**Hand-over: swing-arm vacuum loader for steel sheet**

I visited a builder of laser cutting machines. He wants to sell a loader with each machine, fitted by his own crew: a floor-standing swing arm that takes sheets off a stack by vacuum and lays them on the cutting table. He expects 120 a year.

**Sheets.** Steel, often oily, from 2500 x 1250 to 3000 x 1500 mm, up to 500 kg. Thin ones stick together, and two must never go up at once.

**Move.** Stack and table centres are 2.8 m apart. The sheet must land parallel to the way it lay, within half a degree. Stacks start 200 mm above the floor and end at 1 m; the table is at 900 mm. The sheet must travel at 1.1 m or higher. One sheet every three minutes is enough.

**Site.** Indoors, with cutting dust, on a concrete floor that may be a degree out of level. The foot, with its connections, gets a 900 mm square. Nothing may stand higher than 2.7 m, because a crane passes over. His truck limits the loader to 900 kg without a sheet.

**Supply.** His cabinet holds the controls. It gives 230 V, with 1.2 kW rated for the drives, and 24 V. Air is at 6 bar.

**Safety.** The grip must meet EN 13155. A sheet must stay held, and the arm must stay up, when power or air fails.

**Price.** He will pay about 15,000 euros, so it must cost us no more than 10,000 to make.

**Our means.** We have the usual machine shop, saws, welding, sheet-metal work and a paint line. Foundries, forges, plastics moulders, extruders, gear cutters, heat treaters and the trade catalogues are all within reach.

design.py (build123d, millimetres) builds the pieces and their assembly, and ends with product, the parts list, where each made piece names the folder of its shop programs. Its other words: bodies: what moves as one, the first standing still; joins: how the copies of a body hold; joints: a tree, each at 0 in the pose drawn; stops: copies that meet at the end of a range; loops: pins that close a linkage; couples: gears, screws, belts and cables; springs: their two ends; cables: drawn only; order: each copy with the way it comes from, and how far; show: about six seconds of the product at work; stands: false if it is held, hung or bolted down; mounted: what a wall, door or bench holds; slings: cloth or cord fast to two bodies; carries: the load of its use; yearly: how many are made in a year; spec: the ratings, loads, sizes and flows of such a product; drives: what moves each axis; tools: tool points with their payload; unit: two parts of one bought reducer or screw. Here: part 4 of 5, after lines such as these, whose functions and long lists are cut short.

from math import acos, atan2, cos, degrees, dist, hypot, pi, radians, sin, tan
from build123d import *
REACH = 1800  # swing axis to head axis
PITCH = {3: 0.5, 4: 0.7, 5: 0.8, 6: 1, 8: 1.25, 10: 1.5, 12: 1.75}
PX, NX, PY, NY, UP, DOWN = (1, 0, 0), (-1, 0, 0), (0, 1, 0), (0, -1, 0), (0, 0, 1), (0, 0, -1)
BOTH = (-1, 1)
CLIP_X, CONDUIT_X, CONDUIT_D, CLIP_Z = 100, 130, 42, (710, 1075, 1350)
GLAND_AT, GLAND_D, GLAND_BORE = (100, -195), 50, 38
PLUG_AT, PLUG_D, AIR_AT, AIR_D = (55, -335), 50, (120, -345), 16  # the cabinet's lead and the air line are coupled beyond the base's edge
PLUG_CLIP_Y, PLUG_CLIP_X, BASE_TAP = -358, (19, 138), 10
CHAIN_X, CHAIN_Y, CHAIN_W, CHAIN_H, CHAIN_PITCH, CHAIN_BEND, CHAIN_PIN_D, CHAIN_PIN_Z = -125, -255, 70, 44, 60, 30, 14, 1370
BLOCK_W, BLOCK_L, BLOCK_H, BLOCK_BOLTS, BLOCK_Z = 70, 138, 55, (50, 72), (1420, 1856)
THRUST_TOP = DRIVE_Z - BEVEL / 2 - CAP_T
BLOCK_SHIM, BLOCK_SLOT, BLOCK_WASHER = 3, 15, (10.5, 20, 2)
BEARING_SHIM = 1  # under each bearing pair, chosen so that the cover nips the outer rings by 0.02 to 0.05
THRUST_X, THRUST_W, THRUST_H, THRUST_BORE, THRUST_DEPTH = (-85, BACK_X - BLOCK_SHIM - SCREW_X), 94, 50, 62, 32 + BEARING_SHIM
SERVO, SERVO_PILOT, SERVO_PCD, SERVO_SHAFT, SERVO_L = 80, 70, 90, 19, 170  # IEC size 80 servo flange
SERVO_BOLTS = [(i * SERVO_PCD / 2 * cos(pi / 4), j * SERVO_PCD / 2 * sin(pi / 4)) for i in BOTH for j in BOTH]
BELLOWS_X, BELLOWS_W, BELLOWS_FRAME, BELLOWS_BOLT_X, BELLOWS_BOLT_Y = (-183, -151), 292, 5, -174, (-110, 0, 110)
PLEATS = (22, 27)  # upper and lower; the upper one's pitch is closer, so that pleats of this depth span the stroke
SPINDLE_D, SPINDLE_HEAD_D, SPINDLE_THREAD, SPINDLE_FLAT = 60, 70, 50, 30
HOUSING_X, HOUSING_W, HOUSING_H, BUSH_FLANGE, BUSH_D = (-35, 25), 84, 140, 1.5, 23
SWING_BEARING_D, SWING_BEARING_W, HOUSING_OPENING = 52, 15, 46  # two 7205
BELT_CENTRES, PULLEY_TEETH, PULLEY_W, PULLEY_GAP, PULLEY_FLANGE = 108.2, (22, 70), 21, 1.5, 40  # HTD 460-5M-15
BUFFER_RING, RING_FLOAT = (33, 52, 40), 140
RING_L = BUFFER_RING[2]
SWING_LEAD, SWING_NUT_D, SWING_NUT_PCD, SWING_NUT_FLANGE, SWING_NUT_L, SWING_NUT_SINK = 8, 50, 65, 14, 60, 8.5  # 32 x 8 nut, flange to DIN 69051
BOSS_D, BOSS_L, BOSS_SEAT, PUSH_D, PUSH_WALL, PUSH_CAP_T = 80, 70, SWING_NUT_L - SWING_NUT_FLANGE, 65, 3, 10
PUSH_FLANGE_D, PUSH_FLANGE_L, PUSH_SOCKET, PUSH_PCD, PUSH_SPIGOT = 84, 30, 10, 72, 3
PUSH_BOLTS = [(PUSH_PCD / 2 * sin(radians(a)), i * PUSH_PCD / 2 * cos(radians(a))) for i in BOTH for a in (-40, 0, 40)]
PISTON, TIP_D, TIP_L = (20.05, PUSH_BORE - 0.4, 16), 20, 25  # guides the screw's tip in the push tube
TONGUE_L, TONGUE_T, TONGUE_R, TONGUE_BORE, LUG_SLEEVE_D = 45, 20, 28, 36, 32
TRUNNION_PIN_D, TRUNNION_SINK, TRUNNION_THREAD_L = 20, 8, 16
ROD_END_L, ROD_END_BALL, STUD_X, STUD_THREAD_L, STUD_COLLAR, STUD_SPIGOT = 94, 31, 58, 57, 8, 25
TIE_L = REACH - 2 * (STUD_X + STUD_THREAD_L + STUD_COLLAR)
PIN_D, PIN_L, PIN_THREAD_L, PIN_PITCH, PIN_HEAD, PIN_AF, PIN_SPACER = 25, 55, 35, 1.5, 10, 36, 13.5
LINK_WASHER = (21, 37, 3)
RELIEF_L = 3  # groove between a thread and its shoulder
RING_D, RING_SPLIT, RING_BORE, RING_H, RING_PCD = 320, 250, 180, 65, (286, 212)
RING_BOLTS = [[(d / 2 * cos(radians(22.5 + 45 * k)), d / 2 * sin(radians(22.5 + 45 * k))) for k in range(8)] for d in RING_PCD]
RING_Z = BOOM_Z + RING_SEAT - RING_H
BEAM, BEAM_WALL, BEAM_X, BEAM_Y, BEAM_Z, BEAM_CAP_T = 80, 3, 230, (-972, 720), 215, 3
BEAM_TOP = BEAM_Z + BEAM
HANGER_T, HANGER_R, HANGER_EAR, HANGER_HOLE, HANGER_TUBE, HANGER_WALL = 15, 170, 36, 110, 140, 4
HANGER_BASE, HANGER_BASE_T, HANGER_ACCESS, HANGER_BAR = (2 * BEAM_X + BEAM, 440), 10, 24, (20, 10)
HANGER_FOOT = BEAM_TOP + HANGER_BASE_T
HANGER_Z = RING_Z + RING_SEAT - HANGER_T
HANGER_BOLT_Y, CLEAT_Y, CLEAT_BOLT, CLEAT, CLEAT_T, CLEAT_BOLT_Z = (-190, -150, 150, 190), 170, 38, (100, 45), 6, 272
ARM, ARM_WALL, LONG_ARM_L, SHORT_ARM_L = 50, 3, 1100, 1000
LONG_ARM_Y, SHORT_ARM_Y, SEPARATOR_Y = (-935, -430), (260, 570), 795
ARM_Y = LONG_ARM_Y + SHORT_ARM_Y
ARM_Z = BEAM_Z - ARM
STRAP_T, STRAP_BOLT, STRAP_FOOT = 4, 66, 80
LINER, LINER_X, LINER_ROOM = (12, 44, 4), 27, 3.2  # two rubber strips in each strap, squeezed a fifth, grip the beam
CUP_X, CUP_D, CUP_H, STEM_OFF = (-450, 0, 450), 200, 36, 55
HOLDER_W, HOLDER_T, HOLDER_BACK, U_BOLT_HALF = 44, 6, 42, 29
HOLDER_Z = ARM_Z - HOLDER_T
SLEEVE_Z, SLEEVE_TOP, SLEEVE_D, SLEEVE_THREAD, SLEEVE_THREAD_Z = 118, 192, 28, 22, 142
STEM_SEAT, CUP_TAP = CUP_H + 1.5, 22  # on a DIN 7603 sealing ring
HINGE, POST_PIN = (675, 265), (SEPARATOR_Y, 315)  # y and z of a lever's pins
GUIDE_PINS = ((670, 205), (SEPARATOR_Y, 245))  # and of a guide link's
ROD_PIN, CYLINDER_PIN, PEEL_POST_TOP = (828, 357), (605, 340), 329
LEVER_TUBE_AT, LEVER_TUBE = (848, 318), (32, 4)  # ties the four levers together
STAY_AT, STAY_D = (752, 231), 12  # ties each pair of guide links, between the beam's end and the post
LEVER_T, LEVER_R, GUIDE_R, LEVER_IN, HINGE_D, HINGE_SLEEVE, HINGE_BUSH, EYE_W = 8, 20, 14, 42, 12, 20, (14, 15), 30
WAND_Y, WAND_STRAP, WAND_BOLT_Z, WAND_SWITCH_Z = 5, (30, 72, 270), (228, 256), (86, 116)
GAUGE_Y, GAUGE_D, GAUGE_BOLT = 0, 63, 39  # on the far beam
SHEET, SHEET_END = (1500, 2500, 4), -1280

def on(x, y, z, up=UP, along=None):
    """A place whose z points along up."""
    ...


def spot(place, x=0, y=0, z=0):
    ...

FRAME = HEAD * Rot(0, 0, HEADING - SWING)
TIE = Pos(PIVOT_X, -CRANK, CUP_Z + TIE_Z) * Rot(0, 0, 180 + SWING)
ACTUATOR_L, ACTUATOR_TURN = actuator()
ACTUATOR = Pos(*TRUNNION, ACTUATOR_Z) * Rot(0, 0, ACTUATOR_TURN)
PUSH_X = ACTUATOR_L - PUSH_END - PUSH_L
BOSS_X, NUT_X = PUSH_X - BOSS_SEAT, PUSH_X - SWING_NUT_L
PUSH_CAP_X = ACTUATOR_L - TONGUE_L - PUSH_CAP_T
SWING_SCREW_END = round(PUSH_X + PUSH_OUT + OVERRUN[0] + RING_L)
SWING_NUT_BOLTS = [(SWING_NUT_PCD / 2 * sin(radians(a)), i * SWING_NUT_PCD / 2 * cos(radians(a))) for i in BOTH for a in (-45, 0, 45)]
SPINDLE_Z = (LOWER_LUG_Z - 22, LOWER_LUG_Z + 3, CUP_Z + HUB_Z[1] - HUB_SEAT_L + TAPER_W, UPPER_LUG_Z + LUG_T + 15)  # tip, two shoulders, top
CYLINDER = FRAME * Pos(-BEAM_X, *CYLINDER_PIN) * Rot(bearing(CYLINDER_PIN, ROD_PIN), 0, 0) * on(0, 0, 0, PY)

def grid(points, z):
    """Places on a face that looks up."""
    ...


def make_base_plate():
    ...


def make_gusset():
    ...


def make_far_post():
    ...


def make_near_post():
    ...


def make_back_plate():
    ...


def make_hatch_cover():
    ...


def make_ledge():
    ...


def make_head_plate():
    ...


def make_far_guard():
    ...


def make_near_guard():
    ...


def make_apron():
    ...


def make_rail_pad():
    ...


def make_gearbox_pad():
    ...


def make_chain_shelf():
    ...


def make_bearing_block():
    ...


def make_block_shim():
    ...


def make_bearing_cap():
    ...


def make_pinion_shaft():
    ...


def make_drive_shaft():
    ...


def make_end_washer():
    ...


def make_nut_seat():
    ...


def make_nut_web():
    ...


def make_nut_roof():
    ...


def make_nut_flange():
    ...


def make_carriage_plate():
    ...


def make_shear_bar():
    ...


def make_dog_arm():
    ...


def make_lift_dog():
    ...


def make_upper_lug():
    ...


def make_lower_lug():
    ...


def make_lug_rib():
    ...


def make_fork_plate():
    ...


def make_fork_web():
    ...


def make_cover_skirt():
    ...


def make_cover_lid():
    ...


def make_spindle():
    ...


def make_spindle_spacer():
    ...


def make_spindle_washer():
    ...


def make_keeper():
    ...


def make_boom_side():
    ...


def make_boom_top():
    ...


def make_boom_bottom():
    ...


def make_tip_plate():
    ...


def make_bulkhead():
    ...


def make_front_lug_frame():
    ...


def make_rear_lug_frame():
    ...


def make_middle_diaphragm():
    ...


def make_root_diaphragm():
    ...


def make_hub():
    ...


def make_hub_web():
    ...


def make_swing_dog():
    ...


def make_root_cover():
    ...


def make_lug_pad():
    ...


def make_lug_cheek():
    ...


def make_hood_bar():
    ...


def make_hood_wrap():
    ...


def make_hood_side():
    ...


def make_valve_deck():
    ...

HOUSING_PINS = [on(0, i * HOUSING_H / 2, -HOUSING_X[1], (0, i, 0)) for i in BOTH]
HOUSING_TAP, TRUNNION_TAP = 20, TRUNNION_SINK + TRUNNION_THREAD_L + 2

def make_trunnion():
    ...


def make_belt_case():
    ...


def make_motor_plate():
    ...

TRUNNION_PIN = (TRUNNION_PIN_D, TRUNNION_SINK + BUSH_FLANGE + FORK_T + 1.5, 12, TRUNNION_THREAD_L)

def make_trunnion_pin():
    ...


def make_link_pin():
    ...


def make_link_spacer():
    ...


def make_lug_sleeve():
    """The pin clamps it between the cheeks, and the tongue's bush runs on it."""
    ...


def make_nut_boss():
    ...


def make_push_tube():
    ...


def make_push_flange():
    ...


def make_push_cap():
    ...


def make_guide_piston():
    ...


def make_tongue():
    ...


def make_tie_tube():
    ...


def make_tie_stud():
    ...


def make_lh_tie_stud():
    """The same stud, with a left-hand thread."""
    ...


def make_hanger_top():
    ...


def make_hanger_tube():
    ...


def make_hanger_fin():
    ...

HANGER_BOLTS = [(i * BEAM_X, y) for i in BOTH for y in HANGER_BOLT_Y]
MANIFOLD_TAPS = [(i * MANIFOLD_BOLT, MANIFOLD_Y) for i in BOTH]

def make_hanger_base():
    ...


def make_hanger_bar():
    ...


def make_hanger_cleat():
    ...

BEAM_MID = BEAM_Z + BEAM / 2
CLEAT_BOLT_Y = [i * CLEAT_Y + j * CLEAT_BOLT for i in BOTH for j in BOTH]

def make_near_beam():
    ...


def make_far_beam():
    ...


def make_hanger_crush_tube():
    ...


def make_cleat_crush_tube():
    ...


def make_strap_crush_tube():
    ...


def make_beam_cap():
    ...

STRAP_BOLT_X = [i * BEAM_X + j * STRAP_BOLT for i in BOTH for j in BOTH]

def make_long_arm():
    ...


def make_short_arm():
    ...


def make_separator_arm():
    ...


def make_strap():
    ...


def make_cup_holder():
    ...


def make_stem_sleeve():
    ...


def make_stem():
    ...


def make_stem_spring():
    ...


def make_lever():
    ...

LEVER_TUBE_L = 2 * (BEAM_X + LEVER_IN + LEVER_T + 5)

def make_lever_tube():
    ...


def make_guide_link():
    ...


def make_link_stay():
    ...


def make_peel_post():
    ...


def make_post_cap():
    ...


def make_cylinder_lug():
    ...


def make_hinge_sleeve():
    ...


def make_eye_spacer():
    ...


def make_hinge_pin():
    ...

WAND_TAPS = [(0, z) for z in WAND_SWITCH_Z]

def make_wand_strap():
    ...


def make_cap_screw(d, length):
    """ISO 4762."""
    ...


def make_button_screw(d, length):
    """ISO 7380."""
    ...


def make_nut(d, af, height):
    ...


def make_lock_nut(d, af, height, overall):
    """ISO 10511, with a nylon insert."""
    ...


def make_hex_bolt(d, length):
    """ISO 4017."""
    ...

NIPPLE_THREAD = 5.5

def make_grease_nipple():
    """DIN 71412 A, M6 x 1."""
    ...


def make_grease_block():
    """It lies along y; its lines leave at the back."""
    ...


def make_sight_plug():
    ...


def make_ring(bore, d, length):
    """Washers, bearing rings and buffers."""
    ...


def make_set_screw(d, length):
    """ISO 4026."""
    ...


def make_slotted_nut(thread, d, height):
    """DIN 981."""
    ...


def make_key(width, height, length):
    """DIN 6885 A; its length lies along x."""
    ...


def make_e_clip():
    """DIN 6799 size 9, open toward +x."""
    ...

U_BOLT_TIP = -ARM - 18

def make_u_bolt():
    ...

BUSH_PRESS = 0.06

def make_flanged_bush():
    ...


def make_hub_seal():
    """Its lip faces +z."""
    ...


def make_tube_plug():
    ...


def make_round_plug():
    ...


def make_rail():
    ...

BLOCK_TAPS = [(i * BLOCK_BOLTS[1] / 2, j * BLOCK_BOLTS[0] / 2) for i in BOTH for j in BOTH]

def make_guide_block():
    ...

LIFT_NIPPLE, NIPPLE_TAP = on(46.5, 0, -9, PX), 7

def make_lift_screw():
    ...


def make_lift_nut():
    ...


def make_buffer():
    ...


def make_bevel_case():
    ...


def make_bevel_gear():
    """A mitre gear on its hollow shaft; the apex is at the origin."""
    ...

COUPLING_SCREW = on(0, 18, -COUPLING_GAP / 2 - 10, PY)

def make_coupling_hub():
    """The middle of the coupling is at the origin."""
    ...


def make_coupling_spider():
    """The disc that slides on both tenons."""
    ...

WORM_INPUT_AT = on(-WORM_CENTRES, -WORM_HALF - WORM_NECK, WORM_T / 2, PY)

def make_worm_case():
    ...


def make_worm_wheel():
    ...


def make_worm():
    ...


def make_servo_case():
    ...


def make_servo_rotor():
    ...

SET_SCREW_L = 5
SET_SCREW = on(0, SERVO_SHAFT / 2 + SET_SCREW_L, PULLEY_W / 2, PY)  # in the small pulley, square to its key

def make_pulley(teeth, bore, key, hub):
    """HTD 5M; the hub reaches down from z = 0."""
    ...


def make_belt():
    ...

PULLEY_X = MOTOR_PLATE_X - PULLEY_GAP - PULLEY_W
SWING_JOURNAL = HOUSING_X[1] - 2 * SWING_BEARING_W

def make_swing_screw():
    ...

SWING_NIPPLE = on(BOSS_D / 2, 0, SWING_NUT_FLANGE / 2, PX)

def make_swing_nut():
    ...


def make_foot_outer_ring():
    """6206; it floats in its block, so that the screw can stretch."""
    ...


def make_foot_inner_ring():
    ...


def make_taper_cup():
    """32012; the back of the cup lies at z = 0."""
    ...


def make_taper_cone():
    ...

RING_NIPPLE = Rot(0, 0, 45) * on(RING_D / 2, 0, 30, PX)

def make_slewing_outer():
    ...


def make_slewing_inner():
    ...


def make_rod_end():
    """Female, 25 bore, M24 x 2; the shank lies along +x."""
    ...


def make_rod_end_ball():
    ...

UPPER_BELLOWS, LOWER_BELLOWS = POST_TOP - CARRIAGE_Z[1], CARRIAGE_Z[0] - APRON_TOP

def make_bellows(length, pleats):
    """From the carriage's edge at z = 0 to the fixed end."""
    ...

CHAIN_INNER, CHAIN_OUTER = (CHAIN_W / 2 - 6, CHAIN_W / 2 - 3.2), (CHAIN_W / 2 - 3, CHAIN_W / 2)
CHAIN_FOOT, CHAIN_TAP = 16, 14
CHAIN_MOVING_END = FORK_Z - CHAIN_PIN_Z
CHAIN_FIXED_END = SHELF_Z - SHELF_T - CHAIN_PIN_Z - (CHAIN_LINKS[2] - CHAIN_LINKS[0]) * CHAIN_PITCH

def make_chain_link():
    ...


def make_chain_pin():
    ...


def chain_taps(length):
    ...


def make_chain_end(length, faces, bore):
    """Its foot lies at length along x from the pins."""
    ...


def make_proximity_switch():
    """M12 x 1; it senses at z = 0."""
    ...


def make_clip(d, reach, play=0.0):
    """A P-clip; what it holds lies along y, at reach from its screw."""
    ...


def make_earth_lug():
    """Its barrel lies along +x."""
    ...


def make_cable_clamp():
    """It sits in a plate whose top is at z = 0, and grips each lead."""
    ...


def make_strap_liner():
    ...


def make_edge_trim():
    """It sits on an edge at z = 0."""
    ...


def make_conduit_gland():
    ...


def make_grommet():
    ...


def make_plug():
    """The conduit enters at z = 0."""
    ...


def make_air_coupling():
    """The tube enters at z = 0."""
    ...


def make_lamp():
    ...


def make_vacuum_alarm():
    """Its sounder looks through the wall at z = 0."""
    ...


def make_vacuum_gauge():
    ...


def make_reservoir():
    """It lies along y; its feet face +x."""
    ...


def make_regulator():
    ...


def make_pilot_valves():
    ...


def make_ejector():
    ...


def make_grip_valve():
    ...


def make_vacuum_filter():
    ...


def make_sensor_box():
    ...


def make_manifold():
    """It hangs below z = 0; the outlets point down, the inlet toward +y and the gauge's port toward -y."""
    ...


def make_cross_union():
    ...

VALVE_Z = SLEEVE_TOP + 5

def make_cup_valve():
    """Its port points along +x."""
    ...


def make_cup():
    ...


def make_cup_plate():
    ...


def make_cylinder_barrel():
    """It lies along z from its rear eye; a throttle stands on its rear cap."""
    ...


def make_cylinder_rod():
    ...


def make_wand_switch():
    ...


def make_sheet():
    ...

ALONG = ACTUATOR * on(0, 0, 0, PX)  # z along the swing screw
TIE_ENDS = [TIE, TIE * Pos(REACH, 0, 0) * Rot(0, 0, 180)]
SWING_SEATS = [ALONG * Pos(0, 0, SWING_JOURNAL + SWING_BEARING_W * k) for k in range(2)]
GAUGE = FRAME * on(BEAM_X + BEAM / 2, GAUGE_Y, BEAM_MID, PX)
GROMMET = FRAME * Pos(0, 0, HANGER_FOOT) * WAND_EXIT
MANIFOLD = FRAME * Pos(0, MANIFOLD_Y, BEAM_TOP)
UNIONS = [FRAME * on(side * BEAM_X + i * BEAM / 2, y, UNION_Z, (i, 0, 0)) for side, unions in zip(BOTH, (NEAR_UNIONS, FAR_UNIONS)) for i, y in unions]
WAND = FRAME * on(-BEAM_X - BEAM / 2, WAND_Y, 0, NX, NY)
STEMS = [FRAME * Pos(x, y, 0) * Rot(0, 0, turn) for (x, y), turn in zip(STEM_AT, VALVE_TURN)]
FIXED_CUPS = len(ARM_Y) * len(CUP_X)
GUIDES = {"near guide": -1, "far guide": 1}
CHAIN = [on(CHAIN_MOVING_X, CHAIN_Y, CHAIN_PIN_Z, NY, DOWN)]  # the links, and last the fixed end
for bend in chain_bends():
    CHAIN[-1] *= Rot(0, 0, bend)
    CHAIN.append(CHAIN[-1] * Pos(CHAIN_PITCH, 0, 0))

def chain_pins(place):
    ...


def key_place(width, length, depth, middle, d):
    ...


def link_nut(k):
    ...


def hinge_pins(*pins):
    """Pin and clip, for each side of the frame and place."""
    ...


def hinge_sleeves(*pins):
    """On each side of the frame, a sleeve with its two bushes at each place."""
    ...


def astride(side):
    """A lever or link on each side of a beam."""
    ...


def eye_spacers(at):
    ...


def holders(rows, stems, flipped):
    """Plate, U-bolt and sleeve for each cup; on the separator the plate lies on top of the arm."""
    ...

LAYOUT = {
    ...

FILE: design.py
    "swing screw": {
        "Swing screw": [ALONG],
        "Swing inner ring": SWING_SEATS,
        "Pulley key": [ALONG * key_place(8, 20, 4, PULLEY_X + 8, 25)],
        "Large pulley": [ALONG * Pos(0, 0, PULLEY_X)],
        "Swing locknut": [ALONG * on(0, 0, SWING_JOURNAL, DOWN)],
        "Buffer ring": [ALONG * Pos(0, 0, SWING_SCREW_END - RING_L)],
        "Guide piston": [ALONG * Pos(0, 0, SWING_SCREW_END)],
        "Piston locknut": [ALONG * Pos(0, 0, SWING_SCREW_END + PISTON[2])]},
    "push tube": {
        "Push tube": [ALONG * Pos(0, 0, PUSH_X)],
        "Swing nut": [ALONG * Pos(0, 0, NUT_X)],
        "Swing nut screw": [ALONG * on(x, y, NUT_X + SWING_NUT_SINK, DOWN) for x, y in SWING_NUT_BOLTS],
        "Grease nipple": [ALONG * Pos(0, 0, NUT_X) * SWING_NIPPLE],
        "Nut boss": [ALONG * Pos(0, 0, BOSS_X)],
        "Push flange": [ALONG * Pos(0, 0, PUSH_CAP_X - PUSH_FLANGE_L)],
        "Push cap": [ALONG * Pos(0, 0, PUSH_CAP_X)],
        "Push cap screw": [ALONG * Pos(x, y, PUSH_CAP_X + PUSH_CAP_T) for x, y in PUSH_BOLTS],
        "Tongue": [ACTUATOR * Pos(ACTUATOR_L, 0, -TONGUE_T / 2)],
        "Tongue bush": [ACTUATOR * Pos(ACTUATOR_L, 0, -TONGUE_T / 2)]},
    "tie rod": {
        "Tie tube": [TIE * on((REACH - TIE_L) / 2, 0, 0, PX)],
        **{name: [end * on(STUD_X, 0, 0, PX)] for name, end in zip(("Tie stud", "LH tie stud"), TIE_ENDS)},
        **{name: [end * on(ROD_END_L, 0, 0, PX)] for name, end in zip(("Tie nut", "LH tie nut"), TIE_ENDS)},
        "Root rod end": TIE_ENDS[:1],
        "Head rod end": TIE_ENDS[1:]},
    "frame": {
        "Hanger top": [FRAME * Pos(0, 0, HANGER_Z)],
        "Hanger tube": [FRAME * Pos(0, 0, HANGER_FOOT)],
        "Grommet": [GROMMET],
        "Hanger fin": [FRAME * Rot(0, 0, 45 * k) * on(HANGER_TUBE / 2, 0, HANGER_FOOT, NY) for k in range(8)],
        "Hanger base": [FRAME * Pos(0, 0, BEAM_TOP)],
        "Hanger bar": [FRAME * on(0, i * HANGER_BASE[1] / 2, BEAM_TOP - HANGER_BAR[0] / 2, (0, -i, 0)) for i in BOTH],
        "Hanger cleat": [FRAME * on(i * HANGER_BASE[0] / 2, j * CLEAT_Y, 0, (i, 0, 0), (0, i, 0)) for i in BOTH for j in BOTH],
        "Slewing outer ring": [FRAME * Pos(0, 0, RING_Z)],
        "Outer ring screw": [FRAME * on(x, y, HANGER_Z, DOWN) for x, y in RING_BOLTS[0]],
        "Grease nipple": [FRAME * Pos(0, 0, RING_Z) * RING_NIPPLE],
        "Link pin": [TIE_ENDS[1] * Pos(0, 0, ROD_END_BALL / 2)],
        "Link spacer": [TIE_ENDS[1] * on(0, 0, -ROD_END_BALL / 2, DOWN)],
        **link_nut(2),
        "LH rod end ball": TIE_ENDS[1:],
        "Near beam": [FRAME * on(-BEAM_X, 0, BEAM_MID, PY, NX)],
        "Far beam": [FRAME * on(BEAM_X, 0, BEAM_MID, PY, NX)],
        "Beam cap": [FRAME * on(i * BEAM_X, y, BEAM_MID, up) for i in BOTH for y, up in zip(BEAM_Y, (NY, PY))],
        "Hanger crush tube": [FRAME * on(x, y, BEAM_Z, UP) for x, y in HANGER_BOLTS],
        "Cleat crush tube": [FRAME * on(i * BEAM_X - BEAM / 2, y, CLEAT_BOLT_Z, PX) for i in BOTH for y in CLEAT_BOLT_Y],
        "Hanger bolt": [FRAME * Pos(x, y, HANGER_FOOT) for x, y in HANGER_BOLTS],
        "Hanger nut": [FRAME * on(x, y, BEAM_Z, DOWN) for x, y in HANGER_BOLTS],
        "Cleat bolt": [FRAME * on(i * (BEAM_X + BEAM / 2 + CLEAT_T), y, CLEAT_BOLT_Z, (i, 0, 0)) for i in BOTH for y in CLEAT_BOLT_Y],
        "Cleat nut": [FRAME * on(i * (BEAM_X - BEAM / 2), y, CLEAT_BOLT_Z, (-i, 0, 0)) for i in BOTH for y in CLEAT_BOLT_Y],
        "Long arm": [FRAME * on(0, y, ARM_Z + ARM / 2, PX) for y in LONG_ARM_Y],
        "Short arm": [FRAME * on(0, y, ARM_Z + ARM / 2, PX) for y in SHORT_ARM_Y],
        "Strap crush tube": [FRAME * Pos(x, y, ARM_Z) for y in ARM_Y for x in STRAP_BOLT_X],
        "Strap": [FRAME * on(i * BEAM_X, y, BEAM_Z, NY) for y in ARM_Y for i in BOTH],
        "Strap liner": [FRAME * Pos(i * BEAM_X + j * LINER_X, y, BEAM_TOP) for y in ARM_Y for i in BOTH for j in BOTH],
        "Strap bolt": [FRAME * Pos(x, y, BEAM_Z + STRAP_T) for y in ARM_Y for x in STRAP_BOLT_X],
        "Strap nut": [FRAME * on(x, y, ARM_Z, DOWN) for y in ARM_Y for x in STRAP_BOLT_X],
        **holders(ARM_Y, STEMS[:FIXED_CUPS], False),
        "Cross union": UNIONS,
        "Union screw": [union * Pos(0, 0, 16) for union in UNIONS],
        "Manifold": [MANIFOLD],
        "Manifold screw": [FRAME * on(x, y, BEAM_TOP - 30, DOWN) for x, y in MANIFOLD_TAPS],
        "Vacuum gauge": [GAUGE],
        "Gauge screw": [GAUGE * Pos(i * GAUGE_BOLT, 0, 3) for i in BOTH],
        "Wand strap": [WAND],
        "Wand strap screw": [WAND * Pos(0, z, STRAP_T) for z in WAND_BOLT_Z],
        "Wand switch": [WAND * Pos(0, 0, STRAP_T)],
        "Wand switch screw": [WAND * Pos(x, z, STRAP_T + 24) for x, z in WAND_TAPS],
        **hinge_sleeves(HINGE, GUIDE_PINS[0]),
        "Cylinder lug": [FRAME * on(-BEAM_X + x, 0, 0, PX) for x in (-BEAM / 2 - LEVER_T, BEAM / 2)],
        **hinge_pins((-1, CYLINDER_PIN)),
        "Eye spacer": eye_spacers(CYLINDER_PIN),
        "Steel sheet": [FRAME * Pos(0, SHEET_END + SHEET[1] / 2, 0)]},
    "levers": {
        "Lever": astride(-1) + astride(1),
        "Lever tube": [FRAME * on(-LEVER_TUBE_L / 2, *LEVER_TUBE_AT, PX)],
        "Round plug": [FRAME * on(i * LEVER_TUBE_L / 2, *LEVER_TUBE_AT, (i, 0, 0)) for i in BOTH],
        **hinge_pins((-1, ROD_PIN), *[(side, at) for at in (HINGE, POST_PIN) for side in BOTH]),
        "Eye spacer": eye_spacers(ROD_PIN)},
    **{name: {"Guide link": astride(side), "Link stay": [FRAME * on(side * BEAM_X, *STAY_AT, PX)], **hinge_pins(*[(side, at) for at in GUIDE_PINS])} for name, side in GUIDES.items()},
    "separator": {
        "Separator arm": [FRAME * on(0, SEPARATOR_Y, HOLDER_Z - ARM / 2, PX)],
        "Peel post": [FRAME * Pos(side * BEAM_X, SEPARATOR_Y, 0) for side in BOTH],
        "Post cap": [FRAME * Pos(side * BEAM_X, SEPARATOR_Y, PEEL_POST_TOP) for side in BOTH],
        **hinge_sleeves(POST_PIN, GUIDE_PINS[1]),
        **holders([SEPARATOR_Y], STEMS[FIXED_CUPS:], True)},
    **{f"chain link {k}": {"Chain link": [CHAIN[k - 1]], "Chain pin": chain_pins(CHAIN[k])} for k in range(1, len(CHAIN))},
    "cylinder": {"Cylinder barrel": [CYLINDER]},
    "piston": {"Cylinder rod": [CYLINDER]},
    **{f"stem {k}": {"Stem": [stem], "Stem nut": [stem * Pos(0, 0, SLEEVE_TOP)], "Cup valve": [stem * Pos(0, 0, VALVE_Z)],
                     "Sealing ring": [stem * Pos(0, 0, CUP_H)], "Cup plate": [stem], "Cup": [stem]}
       for k, stem in enumerate(STEMS, 1)}}

PLACE, BODIES, COUNT = {}, {}, {}
for body, pieces in LAYOUT.items():
    for name, places in pieces.items():
        for place in places:
            COUNT[name] = COUNT.get(name, 0) + 1
            PLACE[f"{name}-{COUNT[name]}"] = place
            BODIES.setdefault(body, []).append(f"{name}-{COUNT[name]}")


def every(name, *numbers):
    return [f"{name}-{k}" for k in numbers or range(1, COUNT[name] + 1)]


def placed(name, piece):
    return [PLACE[copy] * piece for copy in every(name)]


SCREWS = {  # thread and length
    "Rail screw": (8, 30), "Bearing block screw": (10, 35), "Bevel screw": (8, 130), "Worm screw": (10, 130), "Lift motor screw": (6, 20),
    "Shelf screw": (6, 16), "Earth screw": (6, 12), "Short earth screw": (6, 10), "Bellows screw": (5, 16), "Apron screw": (5, 10), "End screw": (10, 25), "Guide block screw": (8, 30),
    "Bracket screw": (12, 35), "Lift nut screw": (8, 35), "Fork screw": (6, 25), "Keeper screw": (8, 20), "Reservoir screw": (5, 8),
    "Deck screw": (6, 16), "Unit screw": (4, 8), "Inner ring screw": (12, 40), "Long case screw": (8, 60), "Short case screw": (8, 25),
    "Swing motor screw": (6, 16), "Swing nut screw": (8, 20), "Outer ring screw": (12, 35), "Hanger bolt": (10, 110), "Cleat bolt": (8, 100),
    "Strap bolt": (8, 65), "Union screw": (3, 20), "Manifold screw": (6, 40), "Wand strap screw": (3, 8), "Wand switch screw": (4, 30),
    "Grease block screw": (5, 30), "Push cap screw": (6, 20), "Gauge screw": (3, 8)}
HEX_BOLTS = {"Dog bolt": (5, 12), "Stop screw": (12, 65), "Jack screw": (12, 35)}
BUTTON_SCREWS = {"Clip screw": (4, 8), "Cover screw": (6, 12), "Root cover screw": (4, 6), "Hood front screw": (6, 12), "Hood rear screw": (5, 8), "Hatch screw": (5, 8)}
NUTS = {  # thread, across flats, height, and the standard; the thin ones are jam nuts
    "Hanger nut": (10, 16, 8.4, 11.4, "ISO10511 M10"), "Link nut": (20, 30, 18, 24, "ISO10511 M20x1.5"), "Earth nut": (6, 10, 5.2, 7, "ISO10511 M6"),
    **{name: (8, 13, 6.8, 9.2, "ISO10511 M8") for name in ("Cleat nut", "Strap nut", "U-bolt nut")},
    "Stem nut": (10, 16, 5, "ISO4035 M10x1"), "Tie nut": (24, 36, 12, "ISO4035 M24x2"), "LH tie nut": (24, 36, 12, "ISO4035 M24x2 LH"), "Jam nut": (12, 18, 6, "ISO4035 M12"),
    **{name: (12, 18, 6, "ISO4035 M12x1") for name in ("Lift switch nut", "Swing switch nut")}}


def fasteners(name):
    if name in NUTS:
        *sizes, standard = NUTS[name]
        return placed(name, (make_lock_nut if standard.startswith("ISO10511") else make_nut)(*sizes))
    if name in HEX_BOLTS:
        return placed(name, make_hex_bolt(*HEX_BOLTS[name]))
    return placed(name, make_cap_screw(*SCREWS[name]) if name in SCREWS else make_button_screw(*BUTTON_SCREWS[name]))


if __name__ == "__main__":
    assembly = Compound(children=[
        *placed("Base plate", make_base_plate()),  # Base plate
        *placed("Gusset", make_gusset()),  # Gusset
        *placed("Near post", make_near_post()),  # Near post
        *placed("Far post", make_far_post()),  # Far post
        *placed("Sight plug", make_sight_plug()),  # Sight plug
        *placed("Back plate", make_back_plate()),  # Back plate
        *placed("Hatch cover", make_hatch_cover()),  # Hatch cover
        *fasteners("Hatch screw"),  # Hatch screw
        *placed("Ledge", make_ledge()),  # Ledge
        *placed("Head plate", make_head_plate()),  # Head plate
        *placed("Near guard", make_near_guard()),  # Near guard
        *placed("Far guard", make_far_guard()),  # Far guard
        *placed("Apron", make_apron()),  # Apron
        *placed("Rail pad", make_rail_pad()),  # Rail pad
        *placed("Gearbox pad", make_gearbox_pad()),  # Gearbox pad
        *placed("Chain shelf", make_chain_shelf()),  # Chain shelf
        *placed("Rail", make_rail()),  # Rail
        *fasteners("Rail screw"),  # Rail screw
        *placed("Bearing block", make_bearing_block()),  # Bearing block
        *placed("Block shim", make_block_shim()),  # Block shim
        *placed("Block washer", make_ring(*BLOCK_WASHER)),  # Block washer
        *fasteners("Bearing block screw"),  # Bearing block screw
        *placed("Buffer", make_buffer()),  # Buffer
        *fasteners("Stop screw"),  # Stop screw
        *fasteners("Jam nut"),  # Jam nut
        *placed("Thrust shim", make_ring(50, THRUST_BORE - 0.1, BEARING_SHIM)),  # Thrust shim
        *placed("Thrust outer ring", make_ring(46.1, THRUST_BORE, 16)),  # Thrust outer ring
        *placed("Foot outer ring", make_foot_outer_ring()),  # Foot outer ring
        *placed("Bearing cap", make_bearing_cap()),  # Bearing cap
        *placed("Bevel case", make_bevel_case()),  # Bevel case
        *fasteners("Bevel screw"),  # Bevel screw
        *placed("Worm case", make_worm_case()),  # Worm case
        *fasteners("Worm screw"),  # Worm screw
        *placed("Lift motor", make_servo_case()),  # Lift motor
        *fasteners("Lift motor screw"),  # Lift motor screw
        *placed("Lift switch", make_proximity_switch()),  # Lift switch
        *fasteners("Lift switch nut"),  # Lift switch nut
        *placed("Conduit clip", make_clip(CONDUIT_D, CONDUIT_X - CLIP_X, 0.3)),  # Conduit clip
        *placed("Plug clip", make_clip(PLUG_D, PLUG_AT[0] - PLUG_CLIP_X[0])),  # Plug clip
        *placed("Air clip", make_clip(AIR_D, PLUG_CLIP_X[1] - AIR_AT[0])),  # Air clip
        *fasteners("Clip screw"),  # Clip screw
        *placed("Conduit gland", make_conduit_gland()),  # Conduit gland
        *placed("Gland nut", make_nut(GLAND_D, 60, 7)),  # Gland nut
        *placed("Plug", make_plug()),  # Plug
        *placed("Air coupling", make_air_coupling()),  # Air coupling
        *placed("Earth lug", make_earth_lug()),  # Earth lug
        *fasteners("Earth screw"),  # Earth screw
        *fasteners("Earth nut"),  # Earth nut
        *placed("Fixed chain end", make_chain_end(CHAIN_FIXED_END, CHAIN_OUTER, CHAIN_PIN_D + 0.2)),  # Fixed chain end
        *fasteners("Shelf screw"),  # Shelf screw
        *placed("Cable clamp", make_cable_clamp()),  # Cable clamp
        *placed("Upper bellows", make_bellows(UPPER_BELLOWS, PLEATS[0])),  # Upper bellows
        *placed("Lower bellows", make_bellows(LOWER_BELLOWS, PLEATS[1])),  # Lower bellows
        *fasteners("Bellows screw"),  # Bellows screw
        *fasteners("Apron screw"),  # Apron screw
        *placed("Lift screw", make_lift_screw()),  # Lift screw
        *placed("Thrust inner ring", make_ring(30, 46, 16)),  # Thrust inner ring
        *placed("Foot inner ring", make_foot_inner_ring()),  # Foot inner ring
        *placed("Lift locknut", make_slotted_nut(30, 45, 7)),  # Lift locknut
        *placed("Small key", make_key(6, 6, 20)),  # Small key
        *placed("Bevel wheel", make_bevel_gear()),  # Bevel wheel
        *placed("Drive shaft", make_drive_shaft()),  # Drive shaft
        *placed("Pinion shaft", make_pinion_shaft()),  # Pinion shaft
        *placed("Coupling hub", make_coupling_hub()),  # Coupling hub
        *placed("Coupling spider", make_coupling_spider()),  # Coupling spider
        *placed("Coupling screw", make_set_screw(5, 8)),  # Coupling screw
        *placed("Large key", make_key(10, 8, 70)),  # Large key
        *placed("Bevel pinion", make_bevel_gear()),  # Bevel pinion
        *placed("Worm wheel", make_worm_wheel()),  # Worm wheel
        *placed("End washer", make_end_washer()),  # End washer
        *fasteners("End screw"),  # End screw
        *placed("Lift rotor", make_servo_rotor()),  # Lift rotor
        *placed("Worm", make_worm()),  # Worm
        *placed("Carriage plate", make_carriage_plate()),  # Carriage plate
        *placed("Guide block", make_guide_block()),  # Guide block
        *fasteners("Guide block screw"),  # Guide block screw
        *placed("Shear bar", make_shear_bar()),  # Shear bar
        *fasteners("Jack screw"),  # Jack screw
        *placed("Grease block", make_grease_block()),  # Grease block
        *fasteners("Grease block screw"),  # Grease block screw
        *placed("Dog arm", make_dog_arm()),  # Dog arm
        *placed("Lift dog", make_lift_dog()),  # Lift dog
        *placed("Nut flange", make_nut_flange()),  # Nut flange
        *placed("Nut seat", make_nut_seat()),  # Nut seat
        *placed("Nut web", make_nut_web()),  # Nut web
        *placed("Nut roof", make_nut_roof()),  # Nut roof
        *fasteners("Bracket screw"),  # Bracket screw
        *placed("Lift nut", make_lift_nut()),  # Lift nut
        *fasteners("Lift nut screw"),  # Lift nut screw
        *placed("Grease nipple", make_grease_nipple()),  # Grease nipple
        *placed("Upper lug", make_upper_lug()),  # Upper lug
        *placed("Lower lug", make_lower_lug()),  # Lower lug
        *placed("Lug rib", make_lug_rib()),  # Lug rib
        *placed("Fork plate", make_fork_plate()),  # Fork plate
        *placed("Fork web", make_fork_web()),  # Fork web
        *placed("Trunnion bush", make_flanged_bush()),  # Trunnion bush
        *placed("Moving chain end", make_chain_end(CHAIN_MOVING_END, CHAIN_INNER, CHAIN_PIN_D)),  # Moving chain end
        *placed("Chain pin", make_chain_pin()),  # Chain pin
        *fasteners("Fork screw"),  # Fork screw
        *placed("Cover skirt", make_cover_skirt()),  # Cover skirt
        *placed("Cover lid", make_cover_lid()),  # Cover lid
        *fasteners("Cover screw"),  # Cover screw
        *placed("Spindle", make_spindle()),  # Spindle
        *placed("Spindle spacer", make_spindle_spacer()),  # Spindle spacer
        *placed("Spindle washer", make_spindle_washer()),  # Spindle washer
        *placed("Spindle nut", make_slotted_nut(SPINDLE_THREAD, 70, 11)),  # Spindle nut
        *placed("Keeper", make_keeper()),  # Keeper
        *fasteners("Keeper screw"),  # Keeper screw
        *placed("Taper cone", make_taper_cone()),  # Taper cone
        *placed("Swing switch", make_proximity_switch()),  # Swing switch
        *fasteners("Swing switch nut"),  # Swing switch nut
        *placed("Link pin", make_link_pin()),  # Link pin
        *placed("Link spacer", make_link_spacer()),  # Link spacer
        *placed("Link washer", make_ring(*LINK_WASHER)),  # Link washer
        *fasteners("Link nut"),  # Link nut
        *placed("Rod end ball", make_rod_end_ball()),  # Rod end ball
        *placed("Boom side", make_boom_side()),  # Boom side
        *placed("Boom top", make_boom_top()),  # Boom top
        *placed("Boom bottom", make_boom_bottom()),  # Boom bottom
        *placed("Tip plate", make_tip_plate()),  # Tip plate
        *placed("Bulkhead", make_bulkhead()),  # Bulkhead
        *placed("Front lug frame", make_front_lug_frame()),  # Front lug frame
        *placed("Rear lug frame", make_rear_lug_frame()),  # Rear lug frame
        *placed("Middle diaphragm", make_middle_diaphragm()),  # Middle diaphragm
        *placed("Root diaphragm", make_root_diaphragm()),  # Root diaphragm
        *placed("Hub", make_hub()),  # Hub
        *placed("Taper cup", make_taper_cup()),  # Taper cup
        *placed("Hub seal", make_hub_seal()),  # Hub seal
        *placed("Hub web", make_hub_web()),  # Hub web
        *placed("Swing dog", make_swing_dog()),  # Swing dog
        *placed("Dog washer", make_ring(5.3, 10, 1)),  # Dog washer
        *fasteners("Dog bolt"),  # Dog bolt
        *placed("Edge trim", make_edge_trim()),  # Edge trim
        *placed("Root cover", make_root_cover()),  # Root cover
        *fasteners("Root cover screw"),  # Root cover screw
        *placed("Lug pad", make_lug_pad()),  # Lug pad
        *placed("Lug cheek", make_lug_cheek()),  # Lug cheek
        *placed("Lug sleeve", make_lug_sleeve()),  # Lug sleeve
        *placed("Hood bar", make_hood_bar()),  # Hood bar
        *placed("Hood wrap", make_hood_wrap()),  # Hood wrap
        *placed("Hood side", make_hood_side()),  # Hood side
        *fasteners("Hood front screw"),  # Hood front screw
        *fasteners("Hood rear screw"),  # Hood rear screw
        *placed("Lamp", make_lamp()),  # Lamp
        *placed("Vacuum alarm", make_vacuum_alarm()),  # Vacuum alarm
        *placed("Lamp nut", make_nut(22, 27, 6)),  # Lamp nut
        *placed("Reservoir", make_reservoir()),  # Reservoir
        *fasteners("Reservoir screw"),  # Reservoir screw
        *placed("Valve deck", make_valve_deck()),  # Valve deck
        *fasteners("Deck screw"),  # Deck screw
        *placed("Regulator", make_regulator()),  # Regulator
        *placed("Pilot valves", make_pilot_valves()),  # Pilot valves
        *placed("Ejector", make_ejector()),  # Ejector
        *placed("Grip valve", make_grip_valve()),  # Grip valve
        *placed("Vacuum filter", make_vacuum_filter()),  # Vacuum filter
        *placed("Sensor box", make_sensor_box()),  # Sensor box
        *fasteners("Unit screw"),  # Unit screw
        *placed("Slewing inner ring", make_slewing_inner()),  # Slewing inner ring
        *fasteners("Inner ring screw"),  # Inner ring screw
        *placed("Trunnion", make_trunnion()),  # Trunnion
        *placed("Trunnion pin", make_trunnion_pin()),  # Trunnion pin
        *placed("Swing shim", make_ring(42, SWING_BEARING_D - 0.1, BEARING_SHIM)),  # Swing shim
        *placed("Swing outer ring", make_ring(38.1, SWING_BEARING_D, SWING_BEARING_W)),  # Swing outer ring
        *placed("Belt case", make_belt_case()),  # Belt case
        *placed("Motor plate", make_motor_plate()),  # Motor plate
        *placed("Case washer", make_ring(8.4, 16, 1.6)),  # Case washer
        *fasteners("Long case screw"),  # Long case screw
        *fasteners("Short case screw"),  # Short case screw
        *fasteners("Short earth screw"),  # Short earth screw
        *placed("Swing motor", make_servo_case()),  # Swing motor
        *fasteners("Swing motor screw"),  # Swing motor screw
        *placed("Belt", make_belt()),  # Belt
        *placed("Buffer ring", make_ring(*BUFFER_RING)),  # Buffer ring
        *placed("Swing rotor", make_servo_rotor()),  # Swing rotor

        *placed("Small pulley", make_pulley(PULLEY_TEETH[0], SERVO_SHAFT + 0.02, (6.04, 12.3), 0)),  # Small pulley
        *placed("Set screw", make_set_screw(4, SET_SCREW_L)),  # Set screw
        *placed("Swing screw", make_swing_screw()),  # Swing screw
        *placed("Swing inner ring", make_ring(25, 38, SWING_BEARING_W)),  # Swing inner ring
        *placed("Pulley key", make_key(8, 7, 20)),  # Pulley key
        *placed("Large pulley", make_pulley(PULLEY_TEETH[1], 25, (8.04, 15.8), PULLEY_X - HOUSING_X[1])),  # Large pulley
        *placed("Swing locknut", make_slotted_nut(25, 38, 7)),  # Swing locknut
        *placed("Guide piston", make_guide_piston()),  # Guide piston
        *placed("Piston locknut", make_slotted_nut(TIP_D, 32, 6)),  # Piston locknut
        *placed("Push tube", make_push_tube()),  # Push tube
        *placed("Swing nut", make_swing_nut()),  # Swing nut
        *fasteners("Swing nut screw"),  # Swing nut screw
        *placed("Nut boss", make_nut_boss()),  # Nut boss
        *placed("Push flange", make_push_flange()),  # Push flange
        *placed("Push cap", make_push_cap()),  # Push cap
        *fasteners("Push cap screw"),  # Push cap screw
        *placed("Tongue", make_tongue()),  # Tongue
        *placed("Tongue bush", make_ring(LUG_SLEEVE_D, TONGUE_BORE + BUSH_PRESS, TONGUE_T)),  # Tongue bush
        *placed("Tie tube", make_tie_tube()),  # Tie tube
        *placed("Tie stud", make_tie_stud()),  # Tie stud
        *placed("LH tie stud", make_lh_tie_stud()),  # LH tie stud
        *fasteners("Tie nut"),  # Tie nut
        *fasteners("LH tie nut"),  # LH tie nut
        *placed("Root rod end", make_rod_end()),  # Root rod end
        *placed("Head rod end", make_rod_end()),  # Head rod end
        *placed("LH rod end ball", make_rod_end_ball()),  # LH rod end ball
        *placed("Hanger top", make_hanger_top()),  # Hanger top
        *placed("Hanger tube", make_hanger_tube()),  # Hanger tube
        *placed("Grommet", make_grommet()),  # Grommet
        *placed("Hanger fin", make_hanger_fin()),  # Hanger fin
        *placed("Hanger base", make_hanger_base()),  # Hanger base
        *placed("Hanger bar", make_hanger_bar()),  # Hanger bar
        *placed("Hanger cleat", make_hanger_cleat()),  # Hanger cleat
        *placed("Slewing outer ring", make_slewing_outer()),  # Slewing outer ring
        *fasteners("Outer ring screw"),  # Outer ring screw
        *placed("Near beam", make_near_beam()),  # Near beam
        *placed("Far beam", make_far_beam()),  # Far beam
        *placed("Beam cap", make_beam_cap()),  # Beam cap
        *placed("Hanger crush tube", make_hanger_crush_tube()),  # Hanger crush tube
        *placed("Cleat crush tube", make_cleat_crush_tube()),  # Cleat crush tube
        *fasteners("Hanger bolt"),  # Hanger bolt
        *fasteners("Hanger nut"),  # Hanger nut
        *fasteners("Cleat bolt"),  # Cleat bolt
        *fasteners("Cleat nut"),  # Cleat nut
        *placed("Long arm", make_long_arm()),  # Long arm
        *placed("Short arm", make_short_arm()),  # Short arm
        *placed("Strap crush tube", make_strap_crush_tube()),  # Strap crush tube
        *placed("Strap", make_strap()),  # Strap
        *placed("Strap liner", make_strap_liner()),  # Strap liner
        *fasteners("Strap bolt"),  # Strap bolt
        *fasteners("Strap nut"),  # Strap nut
        *placed("Cup holder", make_cup_holder()),  # Cup holder
        *placed("U-bolt", make_u_bolt()),  # U-bolt
        *fasteners("U-bolt nut"),  # U-bolt nut
        *placed("Stem sleeve", make_stem_sleeve()),  # Stem sleeve
        *placed("Sleeve nut", make_nut(SLEEVE_THREAD, 27, 8)),  # Sleeve nut
        *placed("Stem spring", make_stem_spring()),  # Stem spring
        *placed("Tube plug", make_tube_plug()),  # Tube plug
        *placed("Cross union", make_cross_union()),  # Cross union
        *fasteners("Union screw"),  # Union screw
        *placed("Manifold", make_manifold()),  # Manifold
        *fasteners("Manifold screw"),  # Manifold screw
        *placed("Vacuum gauge", make_vacuum_gauge()),  # Vacuum gauge
        *fasteners("Gauge screw"),  # Gauge screw
        *placed("Wand strap", make_wand_strap()),  # Wand strap
        *fasteners("Wand strap screw"),  # Wand strap screw
        *placed("Wand switch", make_wand_switch()),  # Wand switch
        *fasteners("Wand switch screw"),  # Wand switch screw
        *placed("Hinge sleeve", make_hinge_sleeve()),  # Hinge sleeve
        *placed("Hinge bush", make_ring(HINGE_D, HINGE_BUSH[0] + BUSH_PRESS, HINGE_BUSH[1])),  # Hinge bush
        *placed("Cylinder lug", make_cylinder_lug()),  # Cylinder lug
        *placed("Hinge pin", make_hinge_pin()),  # Hinge pin
        *placed("Hinge clip", make_e_clip()),  # Hinge clip
        *placed("Eye spacer", make_eye_spacer()),  # Eye spacer
        *placed("Steel sheet", make_sheet()),  # Steel sheet
        *placed("Separator arm", make_separator_arm()),  # Separator arm
        *placed("Lever", make_lever()),  # Lever
        *placed("Lever tube", make_lever_tube()),  # Lever tube
        *placed("Round plug", make_round_plug()),  # Round plug
        *placed("Guide link", make_guide_link()),  # Guide link
        *placed("Link stay", make_link_stay()),  # Link stay
        *placed("Peel post", make_peel_post()),  # Peel post
        *placed("Post cap", make_post_cap()),  # Post cap
        *placed("Chain link", make_chain_link()),  # Chain link
        *placed("Cylinder barrel", make_cylinder_barrel()),  # Cylinder barrel
        *placed("Cylinder rod", make_cylinder_rod()),  # Cylinder rod
        *placed("Stem", make_stem()),  # Stem
        *fasteners("Stem nut"),  # Stem nut
        *placed("Cup valve", make_cup_valve()),  # Cup valve
        *placed("Sealing ring", make_ring(12.2, 15.9, STEM_SEAT - CUP_H)),  # Sealing ring
        *placed("Cup plate", make_cup_plate()),  # Cup plate
        *placed("Cup", make_cup()),  # Cup
    ])

# ---------------------------------------------------------------- Product
BLUE, CREAM, BLACK, STEEL, ZINC, ALU, ORANGE = "#17407f paint", "#e9e2cf paint", "black plastic", "steel", "zinc steel", "aluminium", "#f0502a plastic"
S235 = "mild steel S235"


def thread(male, d, pitch, start, end):
    return {"male": male, "d": d, "pitch": pitch, "from": list(start), "to": list(end)}


def threads(places, d, depth):
    return [thread(False, d, PITCH[d], spot(place), spot(place, z=-depth)) for place in places]


def axial(male, d, pitch, z0, z1):
    return [thread(male, d, pitch, (0, 0, z0), (0, 0, z1))]


def made(finish, *names, material=S235, **more):
    return {name: {"folder": name.lower().replace(" ", "_"), "material": material, "finish": finish, **more} for name in names}


def bought(name, finish, grams, material="steel", **more):
    return {"bought": name, "finish": finish, "material": material, "grams": grams, **more}


MOTOR = "AC servo motor 600 W 230 V, 1.91 N m at 3000 rpm, 80 flange, with 24 V spring brake of 3.2 N m, thermal sensor and 17-bit absolute encoder"
WORM_BOX, BEVEL_BOX = "worm gearbox size 90, 15:1, 35 hollow shaft", "spiral bevel gearbox 1:1, 90 cube, hollow shafts, 50 N m"
LIFT_SET, SWING_SET = "ball screw 40 x 10 with flange nut and safety nut, ends machined", "ball screw 32 x 8 with flange nut and wipers, ends machined"
SLEWING, ROD_END, AIR_CYLINDER = "sealed four-point slewing bearing 320 x 180 x 65", "rod end PHS25, female M24 x 2", "air cylinder actuator 63 bore x 40 stroke, with eyes and throttles"
LH_ROD_END = "rod end PHS25L, female M24 x 2 left-hand"
THRUST, FOOT, SWING_BEARING, TAPER_BEARING = "angular contact bearing 7206 B 2RS", "ball bearing 6206 2RS", "angular contact bearing 7205 B 2RS", "taper roller bearing 32012 X"
DRAG_CHAIN = "drag chain 36 x 58 inside, pitch 60, with end brackets"
OLDHAM = "all-metal Oldham coupling 55, steel hubs and greased bronze disc, 75 N m, bores 20"
CUP, SWITCH = "suction cup 200, nitrile on an aluminium back, M12", "inductive proximity switch M12, 4 mm, 24 V"

PIECES = {
    **made(BLUE, "Base plate", "Gusset", "Near post", "Far post", "Back plate", "Ledge", "Head plate", "Near guard", "Far guard", "Apron", "Rail pad", "Gearbox pad", "Chain shelf", "Hatch cover"),
    **made(CREAM, "Carriage plate", "Shear bar", "Dog arm", "Lift dog", "Nut flange", "Nut seat", "Nut web", "Nut roof", "Upper lug", "Lower lug", "Lug rib", "Fork plate", "Fork web", "Cover skirt", "Cover lid",
           "Boom side", "Boom top", "Boom bottom", "Tip plate", "Bulkhead", "Front lug frame", "Rear lug frame", "Middle diaphragm", "Root diaphragm", "Hub", "Hub web", "Root cover", "Lug pad", "Lug cheek",
           "Hood bar", "Hood wrap", "Hood side", "Motor plate", "Push tube", "Nut boss", "Push flange", "Push cap", "Tongue", "Tie tube", "Tie stud",
           "Hanger top", "Hanger tube", "Hanger fin", "Hanger base", "Hanger bar", "Hanger cleat", "Near beam", "Far beam", "Beam cap", "Long arm", "Short arm", "Separator arm",
           "Hanger crush tube", "Cleat crush tube", "Strap crush tube", "Strap", "Cup holder", "Lever", "Lever tube", "Guide link", "Link stay", "Peel post", "Post cap", "Cylinder lug", "Hinge sleeve", "Wand strap"),
    **made(CREAM, "Trunnion", "Belt case", material="aluminium 6061-T6"),
    **made(ZINC, "Bearing cap", "End washer", "Spindle washer", "Keeper", "Swing dog", "Valve deck"),
    **made("blackened steel", "Bearing block", "Block shim"),
    **made("bronze", "Guide piston", material="phosphor bronze"),
    **made("blackened steel", "Drive shaft", "Pinion shaft", "Spindle spacer", "Link spacer", "Lug sleeve", "Trunnion pin", "Link pin", material="steel C45"),
    **made(STEEL, "Spindle", material="alloy steel 42CrMo4"),
    **made("blackened steel", "Hinge pin", material="alloy steel 42CrMo4"),
    **made("nickel", "Stem sleeve", material="brass C360"),
    **made("stainless steel", "Stem", "Stem spring", material="stainless steel 304"),
    **made("white plastic", "Eye spacer", material="acetal (POM)"),
    **made(CREAM, "LH tie stud"),
    **{name: {"bought": f"ISO4762 M{d}x{length}", "finish": "blackened steel"} for name, (d, length) in SCREWS.items()},
    **{name: {"bought": f"ISO7380 M{d}x{length}", "finish": "blackened steel"} for name, (d, length) in BUTTON_SCREWS.items()},
    **{name: {"bought": sizes[-1], "finish": ZINC if "switch" in name or name == "Stem nut" else "blackened steel"} for name, sizes in NUTS.items()},
    "Hinge clip": {"bought": "DIN6799 9"},
    **{name: {"bought": f"ISO4017 M{d}x{length}"} for name, (d, length) in HEX_BOLTS.items()},
    "Dog washer": {"bought": "ISO7089 M5"}, "Case washer": {"bought": "ISO7089 M8"}, "Block washer": {"bought": "ISO7089 M10"}, "Link washer": {"bought": "ISO7089 M20"},
    "Thrust shim": bought("shim ring DIN 988 50 x 62, chosen from 0.8 to 1.5", STEEL, 8), "Swing shim": bought("shim ring DIN 988 42 x 52, chosen from 0.8 to 1.5", STEEL, 6),
    "Grease nipple": bought("grease nipple DIN 71412 A M6 x 1", ZINC, 3, threads=axial(True, 6, 1, 0, -NIPPLE_THREAD)),
    "Grease block": bought("grease nipple block, four ways, for 4 mm line", ZINC, 220),
    "Sight plug": bought("blanking plug for a 40 hole", "black rubber", 10, "rubber EPDM"),
    "Sealing ring": bought("sealing ring DIN 7603 A 12 x 16 x 1.5", ALU, 0.3, "aluminium"),
    "Sleeve nut": bought("lock nut M22 x 1.5", "nickel", 16, "brass", threads=axial(False, 22, 1.5, 0, 8)),
    "Lamp nut": bought("lock nut M22 x 1", BLACK, 2, "PA6", threads=axial(False, 22, 1, 0, 6)),
    "Gland nut": bought("lock nut M50 x 1.5", BLACK, 9, "PA6", threads=axial(False, GLAND_D, 1.5, 0, 7)),
    "Lift locknut": bought("self-locking bearing nut KM6, M30 x 1.5", STEEL, 45, threads=axial(False, 30, 1.5, 0, 7)),
    "Swing locknut": bought("self-locking bearing nut KM5, M25 x 1.5", STEEL, 30, threads=axial(False, 25, 1.5, 0, 7)),
    "Piston locknut": bought("self-locking bearing nut KM4, M20 x 1", STEEL, 20, threads=axial(False, TIP_D, 1, 0, 6)),
    "Spindle nut": bought("self-locking bearing nut KM10, M50 x 1.5", STEEL, 140, threads=axial(False, 50, 1.5, 0, 11)),
    "Small key": bought("parallel key DIN 6885 A 6x6x20", STEEL, 5),
    "Large key": bought("parallel key DIN 6885 A 10x8x70", STEEL, 43),
    "Pulley key": bought("parallel key DIN 6885 A 8x7x20", STEEL, 8),
    "U-bolt": bought("square U-bolt M8 for 50 tube", CREAM, 75,
                     threads=[thread(True, 8, 1.25, (0, i * U_BOLT_HALF, U_BOLT_TIP), (0, i * U_BOLT_HALF, U_BOLT_TIP + 22)) for i in BOTH]),
    "Tube plug": bought("ribbed tube plug 50 x 50", BLACK, 14, "HDPE"), "Round plug": bought("ribbed tube plug 32 round", BLACK, 5, "HDPE"),
    "Trunnion bush": bought("wrapped self-lubricating flange bush 20 x 23 x 11.5", "bronze", 12, "bronze"),
    "Tongue bush": bought("wrapped self-lubricating bush 32 x 36 x 20", "bronze", 33, "bronze"),
    "Hinge bush": bought("wrapped self-lubricating bush 12 x 14 x 15", "bronze", 5, "bronze"),
    "Rail": bought("profile rail HGR35, 1720 long", STEEL, 10800),
    "Guide block": bought("linear guide block HGH35HA", STEEL, 1900, threads=threads(grid(BLOCK_TAPS, BLOCK_H), 8, 12)),
    "Lift screw": bought(LIFT_SET, STEEL, 13500, threads=axial(True, 30, 1.5, THRUST_TOP - 2, THRUST_TOP + 12)),
    "Lift nut": bought(LIFT_SET, STEEL, 2000, threads=threads([LIFT_NIPPLE], 6, NIPPLE_TAP)),
    "Swing screw": bought(SWING_SET, STEEL, 5700, threads=axial(True, 25, 1.5, SWING_JOURNAL - 12, SWING_JOURNAL + 2) + axial(True, TIP_D, 1, SWING_SCREW_END + PISTON[2] - 2, SWING_SCREW_END + TIP_L)),
    "Swing nut": bought(SWING_SET, STEEL, 800, threads=threads([SWING_NIPPLE], 6, NIPPLE_TAP)),
    "Buffer": bought("rubber buffer 36 x 60 with M10 stud", "black rubber", 90, "rubber", threads=axial(True, 10, 1.5, 0, -20)),
    "Buffer ring": bought("polyurethane buffer ring 52 x 33 x 40, 95 Shore A", "#d9a441 plastic", 62, "TPU"),
    "Thrust inner ring": bought(THRUST, STEEL, 80), "Thrust outer ring": bought(THRUST, STEEL, 120),
    "Foot inner ring": bought(FOOT, STEEL, 80), "Foot outer ring": bought(FOOT, STEEL, 120),
    "Swing inner ring": bought(SWING_BEARING, STEEL, 50), "Swing outer ring": bought(SWING_BEARING, STEEL, 80),
    "Taper cone": bought(TAPER_BEARING, STEEL, 400), "Taper cup": bought(TAPER_BEARING, STEEL, 190),
    "Hub seal": bought("shaft seal 70 x 95 x 10 NBR", "black rubber", 45, "rubber NBR"),
    "Slewing inner ring": bought(SLEWING, STEEL, 9800, threads=threads(grid(RING_BOLTS[1], RING_H), 12, 26)),
    "Slewing outer ring": bought(SLEWING, STEEL, 12000, threads=threads([on(x, y, 0, DOWN) for x, y in RING_BOLTS[0]], 12, 26) + threads([RING_NIPPLE], 6, NIPPLE_TAP)),
    "Root rod end": bought(ROD_END, CREAM, 560, threads=[thread(False, 24, 2, (ROD_END_L, 0, 0), (ROD_END_L - 48, 0, 0))]),
    "Head rod end": bought(LH_ROD_END, ZINC, 560, threads=[thread(False, 24, 2, (ROD_END_L, 0, 0), (ROD_END_L - 48, 0, 0))]),
    "Rod end ball": bought(ROD_END, STEEL, 170), "LH rod end ball": bought(LH_ROD_END, STEEL, 170),
    "Bevel case": bought(BEVEL_BOX, ALU, 2000, "aluminium"), "Bevel wheel": bought(BEVEL_BOX, STEEL, 180), "Bevel pinion": bought(BEVEL_BOX, STEEL, 180),
    "Worm case": bought(WORM_BOX, "#1c5a92 paint", 7200, "aluminium", threads=threads([WORM_INPUT_AT * on(x, y, 0, DOWN) for x, y in SERVO_BOLTS], 6, 14)),
    "Coupling hub": bought(OLDHAM, "blackened steel", 430, threads=threads([COUPLING_SCREW], 5, 8)), "Coupling spider": bought(OLDHAM, "bronze", 280, "bronze"),
    "Coupling screw": {"bought": "ISO4026 M5x8", "finish": "blackened steel"},
    "Worm wheel": bought(WORM_BOX, STEEL, 4300), "Worm": bought(WORM_BOX, STEEL, 1500),
    "Lift motor": bought(MOTOR, "black paint", 2700, "aluminium"), "Lift rotor": bought(MOTOR, STEEL, 900),
    "Swing motor": bought(MOTOR, "black paint", 2700, "aluminium"), "Swing rotor": bought(MOTOR, STEEL, 900),
    "Small pulley": bought("toothed pulley HTD 22-5M-15, bore 19", ALU, 35, "aluminium", threads=threads([SET_SCREW], 4, SET_SCREW_L)),
    "Set screw": {"bought": f"ISO4026 M4x{SET_SCREW_L}", "finish": "blackened steel"},
    "Large pulley": bought("toothed pulley HTD 70-5M-15, bore 25", ALU, 505, "aluminium"),
    "Belt": bought("toothed belt HTD 460-5M-15", "black rubber", 29, "rubber"),
    "Upper bellows": bought(f"pleated way cover of coated fabric, 292 wide, {PLEATS[0]} pleats, with end frames", "#1c1c1c plastic", 900, "fabric",
                            threads=threads(grid([(BELLOWS_BOLT_X, y) for y in BELLOWS_BOLT_Y], UPPER_BELLOWS), 5, BELLOWS_FRAME)),
    "Lower bellows": bought(f"pleated way cover of coated fabric, 292 wide, {PLEATS[1]} pleats, with end frames", "#1c1c1c plastic", 1000, "fabric",
                            threads=threads(grid([(BELLOWS_BOLT_X, y) for y in BELLOWS_BOLT_Y], LOWER_BELLOWS), 5, BELLOWS_FRAME)),
    "Chain link": bought(DRAG_CHAIN, BLACK, 36, "PA6"), "Chain pin": bought(DRAG_CHAIN, "#d9a441 plastic", 1.3, "PA6"),
    "Moving chain end": bought(DRAG_CHAIN, BLACK, 50, "PA6", threads=threads(chain_taps(CHAIN_MOVING_END), 6, CHAIN_TAP)),
    "Fixed chain end": bought(DRAG_CHAIN, BLACK, 46, "PA6", threads=threads(chain_taps(CHAIN_FIXED_END), 6, CHAIN_TAP)),
    "Lift switch": bought(SWITCH, "nickel", 25, "brass", threads=axial(True, 12, 1, 0, 42)),
    "Swing switch": bought(SWITCH, "nickel", 25, "brass", threads=axial(True, 12, 1, 0, 42)),
    "Conduit clip": bought("P-clip 42", ZINC, 30), "Plug clip": bought("P-clip 50", ZINC, 36), "Air clip": bought("P-clip 16", ZINC, 14),
    "Earth lug": bought("crimp ring terminal M6, 4 mm2", "nickel", 2, "copper"),
    "Cable clamp": bought("split cable clamp grommet 40, for ten leads", "black rubber", 18, "rubber EPDM"),
    "Strap liner": bought("self-adhesive rubber strip 44 x 12 x 4, 50 Shore A", "black rubber", 2.5, "rubber NBR"),
    "Edge trim": bought("edge trim clip strip for 2 mm sheet, 280 long", "black rubber", 14, "rubber EPDM"),
    "Air coupling": bought("quick coupling nipple 7.2 with push-in 8", "nickel", 30, "brass"),
    "Conduit gland": bought("conduit gland M50 for 42 conduit", BLACK, 55, "PA6", threads=axial(True, GLAND_D, 1.5, 0, 14)),
    "Grommet": bought("cable grommet 20 x 6", "black rubber", 5, "rubber EPDM"),
    "Plug": bought("keyed multipole connector plug, 400 V 16 A, with earth and signal contacts", "dark grey paint", 250, "aluminium"),
    "Lamp": bought("signal lamp 22 mm, 24 V 0.5 W", "#e3cfc4 plastic", 30, "PC", threads=axial(True, 22, 1, 0, -20)),
    "Vacuum alarm": bought("vacuum loss alarm 24 V 2 W, with its own switch at -45 kPa, sounder and back-up battery", BLACK, 190, "ABS", threads=axial(True, 22, 1, 0, 14)),
    "Vacuum gauge": bought("vacuum gauge 63 with back flange, 0 to -100 kPa, red range", "stainless steel", 160, "stainless steel"),
    "Reservoir": bought("vacuum reservoir 8 l with feet", "grey paint", 3800),
    "Regulator": bought("filter regulator G1/4 with gauge, 6 bar", ALU, 350, "aluminium"),
    "Pilot valves": bought("solenoid valve island, three 5/2 valves, four coils on two M12 plugs, 24 V 3 W", ALU, 520, "aluminium"),
    "Ejector": bought("multistage vacuum ejector with check valve and silencer, 300 l/min", BLACK, 380, "PA6"),
    "Grip valve": bought("air-piloted bistable 3/2 vacuum valve G1/2", ALU, 340, "aluminium"),
    "Vacuum filter": bought("vacuum filter with two-point vacuum switch 24 V, -55 and -45 kPa", "grey plastic", 210, "PC"),
    "Sensor box": bought("sensor and actuator box, six M12 sockets for two signals each, M23 trunk socket of 19 pins, 24 V", "#d9a441 plastic", 210, "PA6"),
    "Manifold": bought("push-in vacuum manifold, one 10 inlet, a gauge port and five open 8 outlets", ALU, 330, "aluminium"),
    "Cross union": bought("push-in cross union 8", BLACK, 22, "PBT-GF30"),
    "Cup valve": bought("push-in elbow with shut-off valve, M10 x 1 to 8", BLACK, 35, "brass", threads=axial(False, 10, 1, 0, 13)),
    "Cup": bought(CUP, "#26241f rubber", 330, "rubber NBR"),
    "Cup plate": bought(CUP, ALU, 330, "aluminium", threads=axial(False, 12, 1.75, CUP_H, CUP_H - CUP_TAP)),
    "Cylinder barrel": bought(AIR_CYLINDER, "dark grey paint", 1050, "aluminium"), "Cylinder rod": bought(AIR_CYLINDER, "chrome", 550),
    "Wand switch": bought("limit switch with spring wand, 24 V", "#3c4a4a paint", 130, "zinc"),
    "Steel sheet": bought("hot-rolled steel sheet 2500 x 1500 x 4", "#857a6c paint", 117750, prop=True)}
for name, planned in {
        "Spindle": axial(True, SPINDLE_THREAD, 1.5, 0, SPINDLE_Z[1] - SPINDLE_Z[0]),
        "Trunnion pin": axial(True, 12, 1.75, -TRUNNION_PIN[1] - RELIEF_L, -TRUNNION_PIN[1] - TRUNNION_THREAD_L),
        "Link pin": axial(True, 20, PIN_PITCH, -PIN_L - RELIEF_L, -PIN_L - PIN_THREAD_L),
        "Stem sleeve": axial(True, SLEEVE_THREAD, 1.5, SLEEVE_THREAD_Z, ARM_Z - 3),
        "Trunnion": threads([place * Pos(0, 0, -TRUNNION_SINK) for place in HOUSING_PINS], 12, TRUNNION_TAP - TRUNNION_SINK)}.items():
    PIECES[name]["threads"] = planned
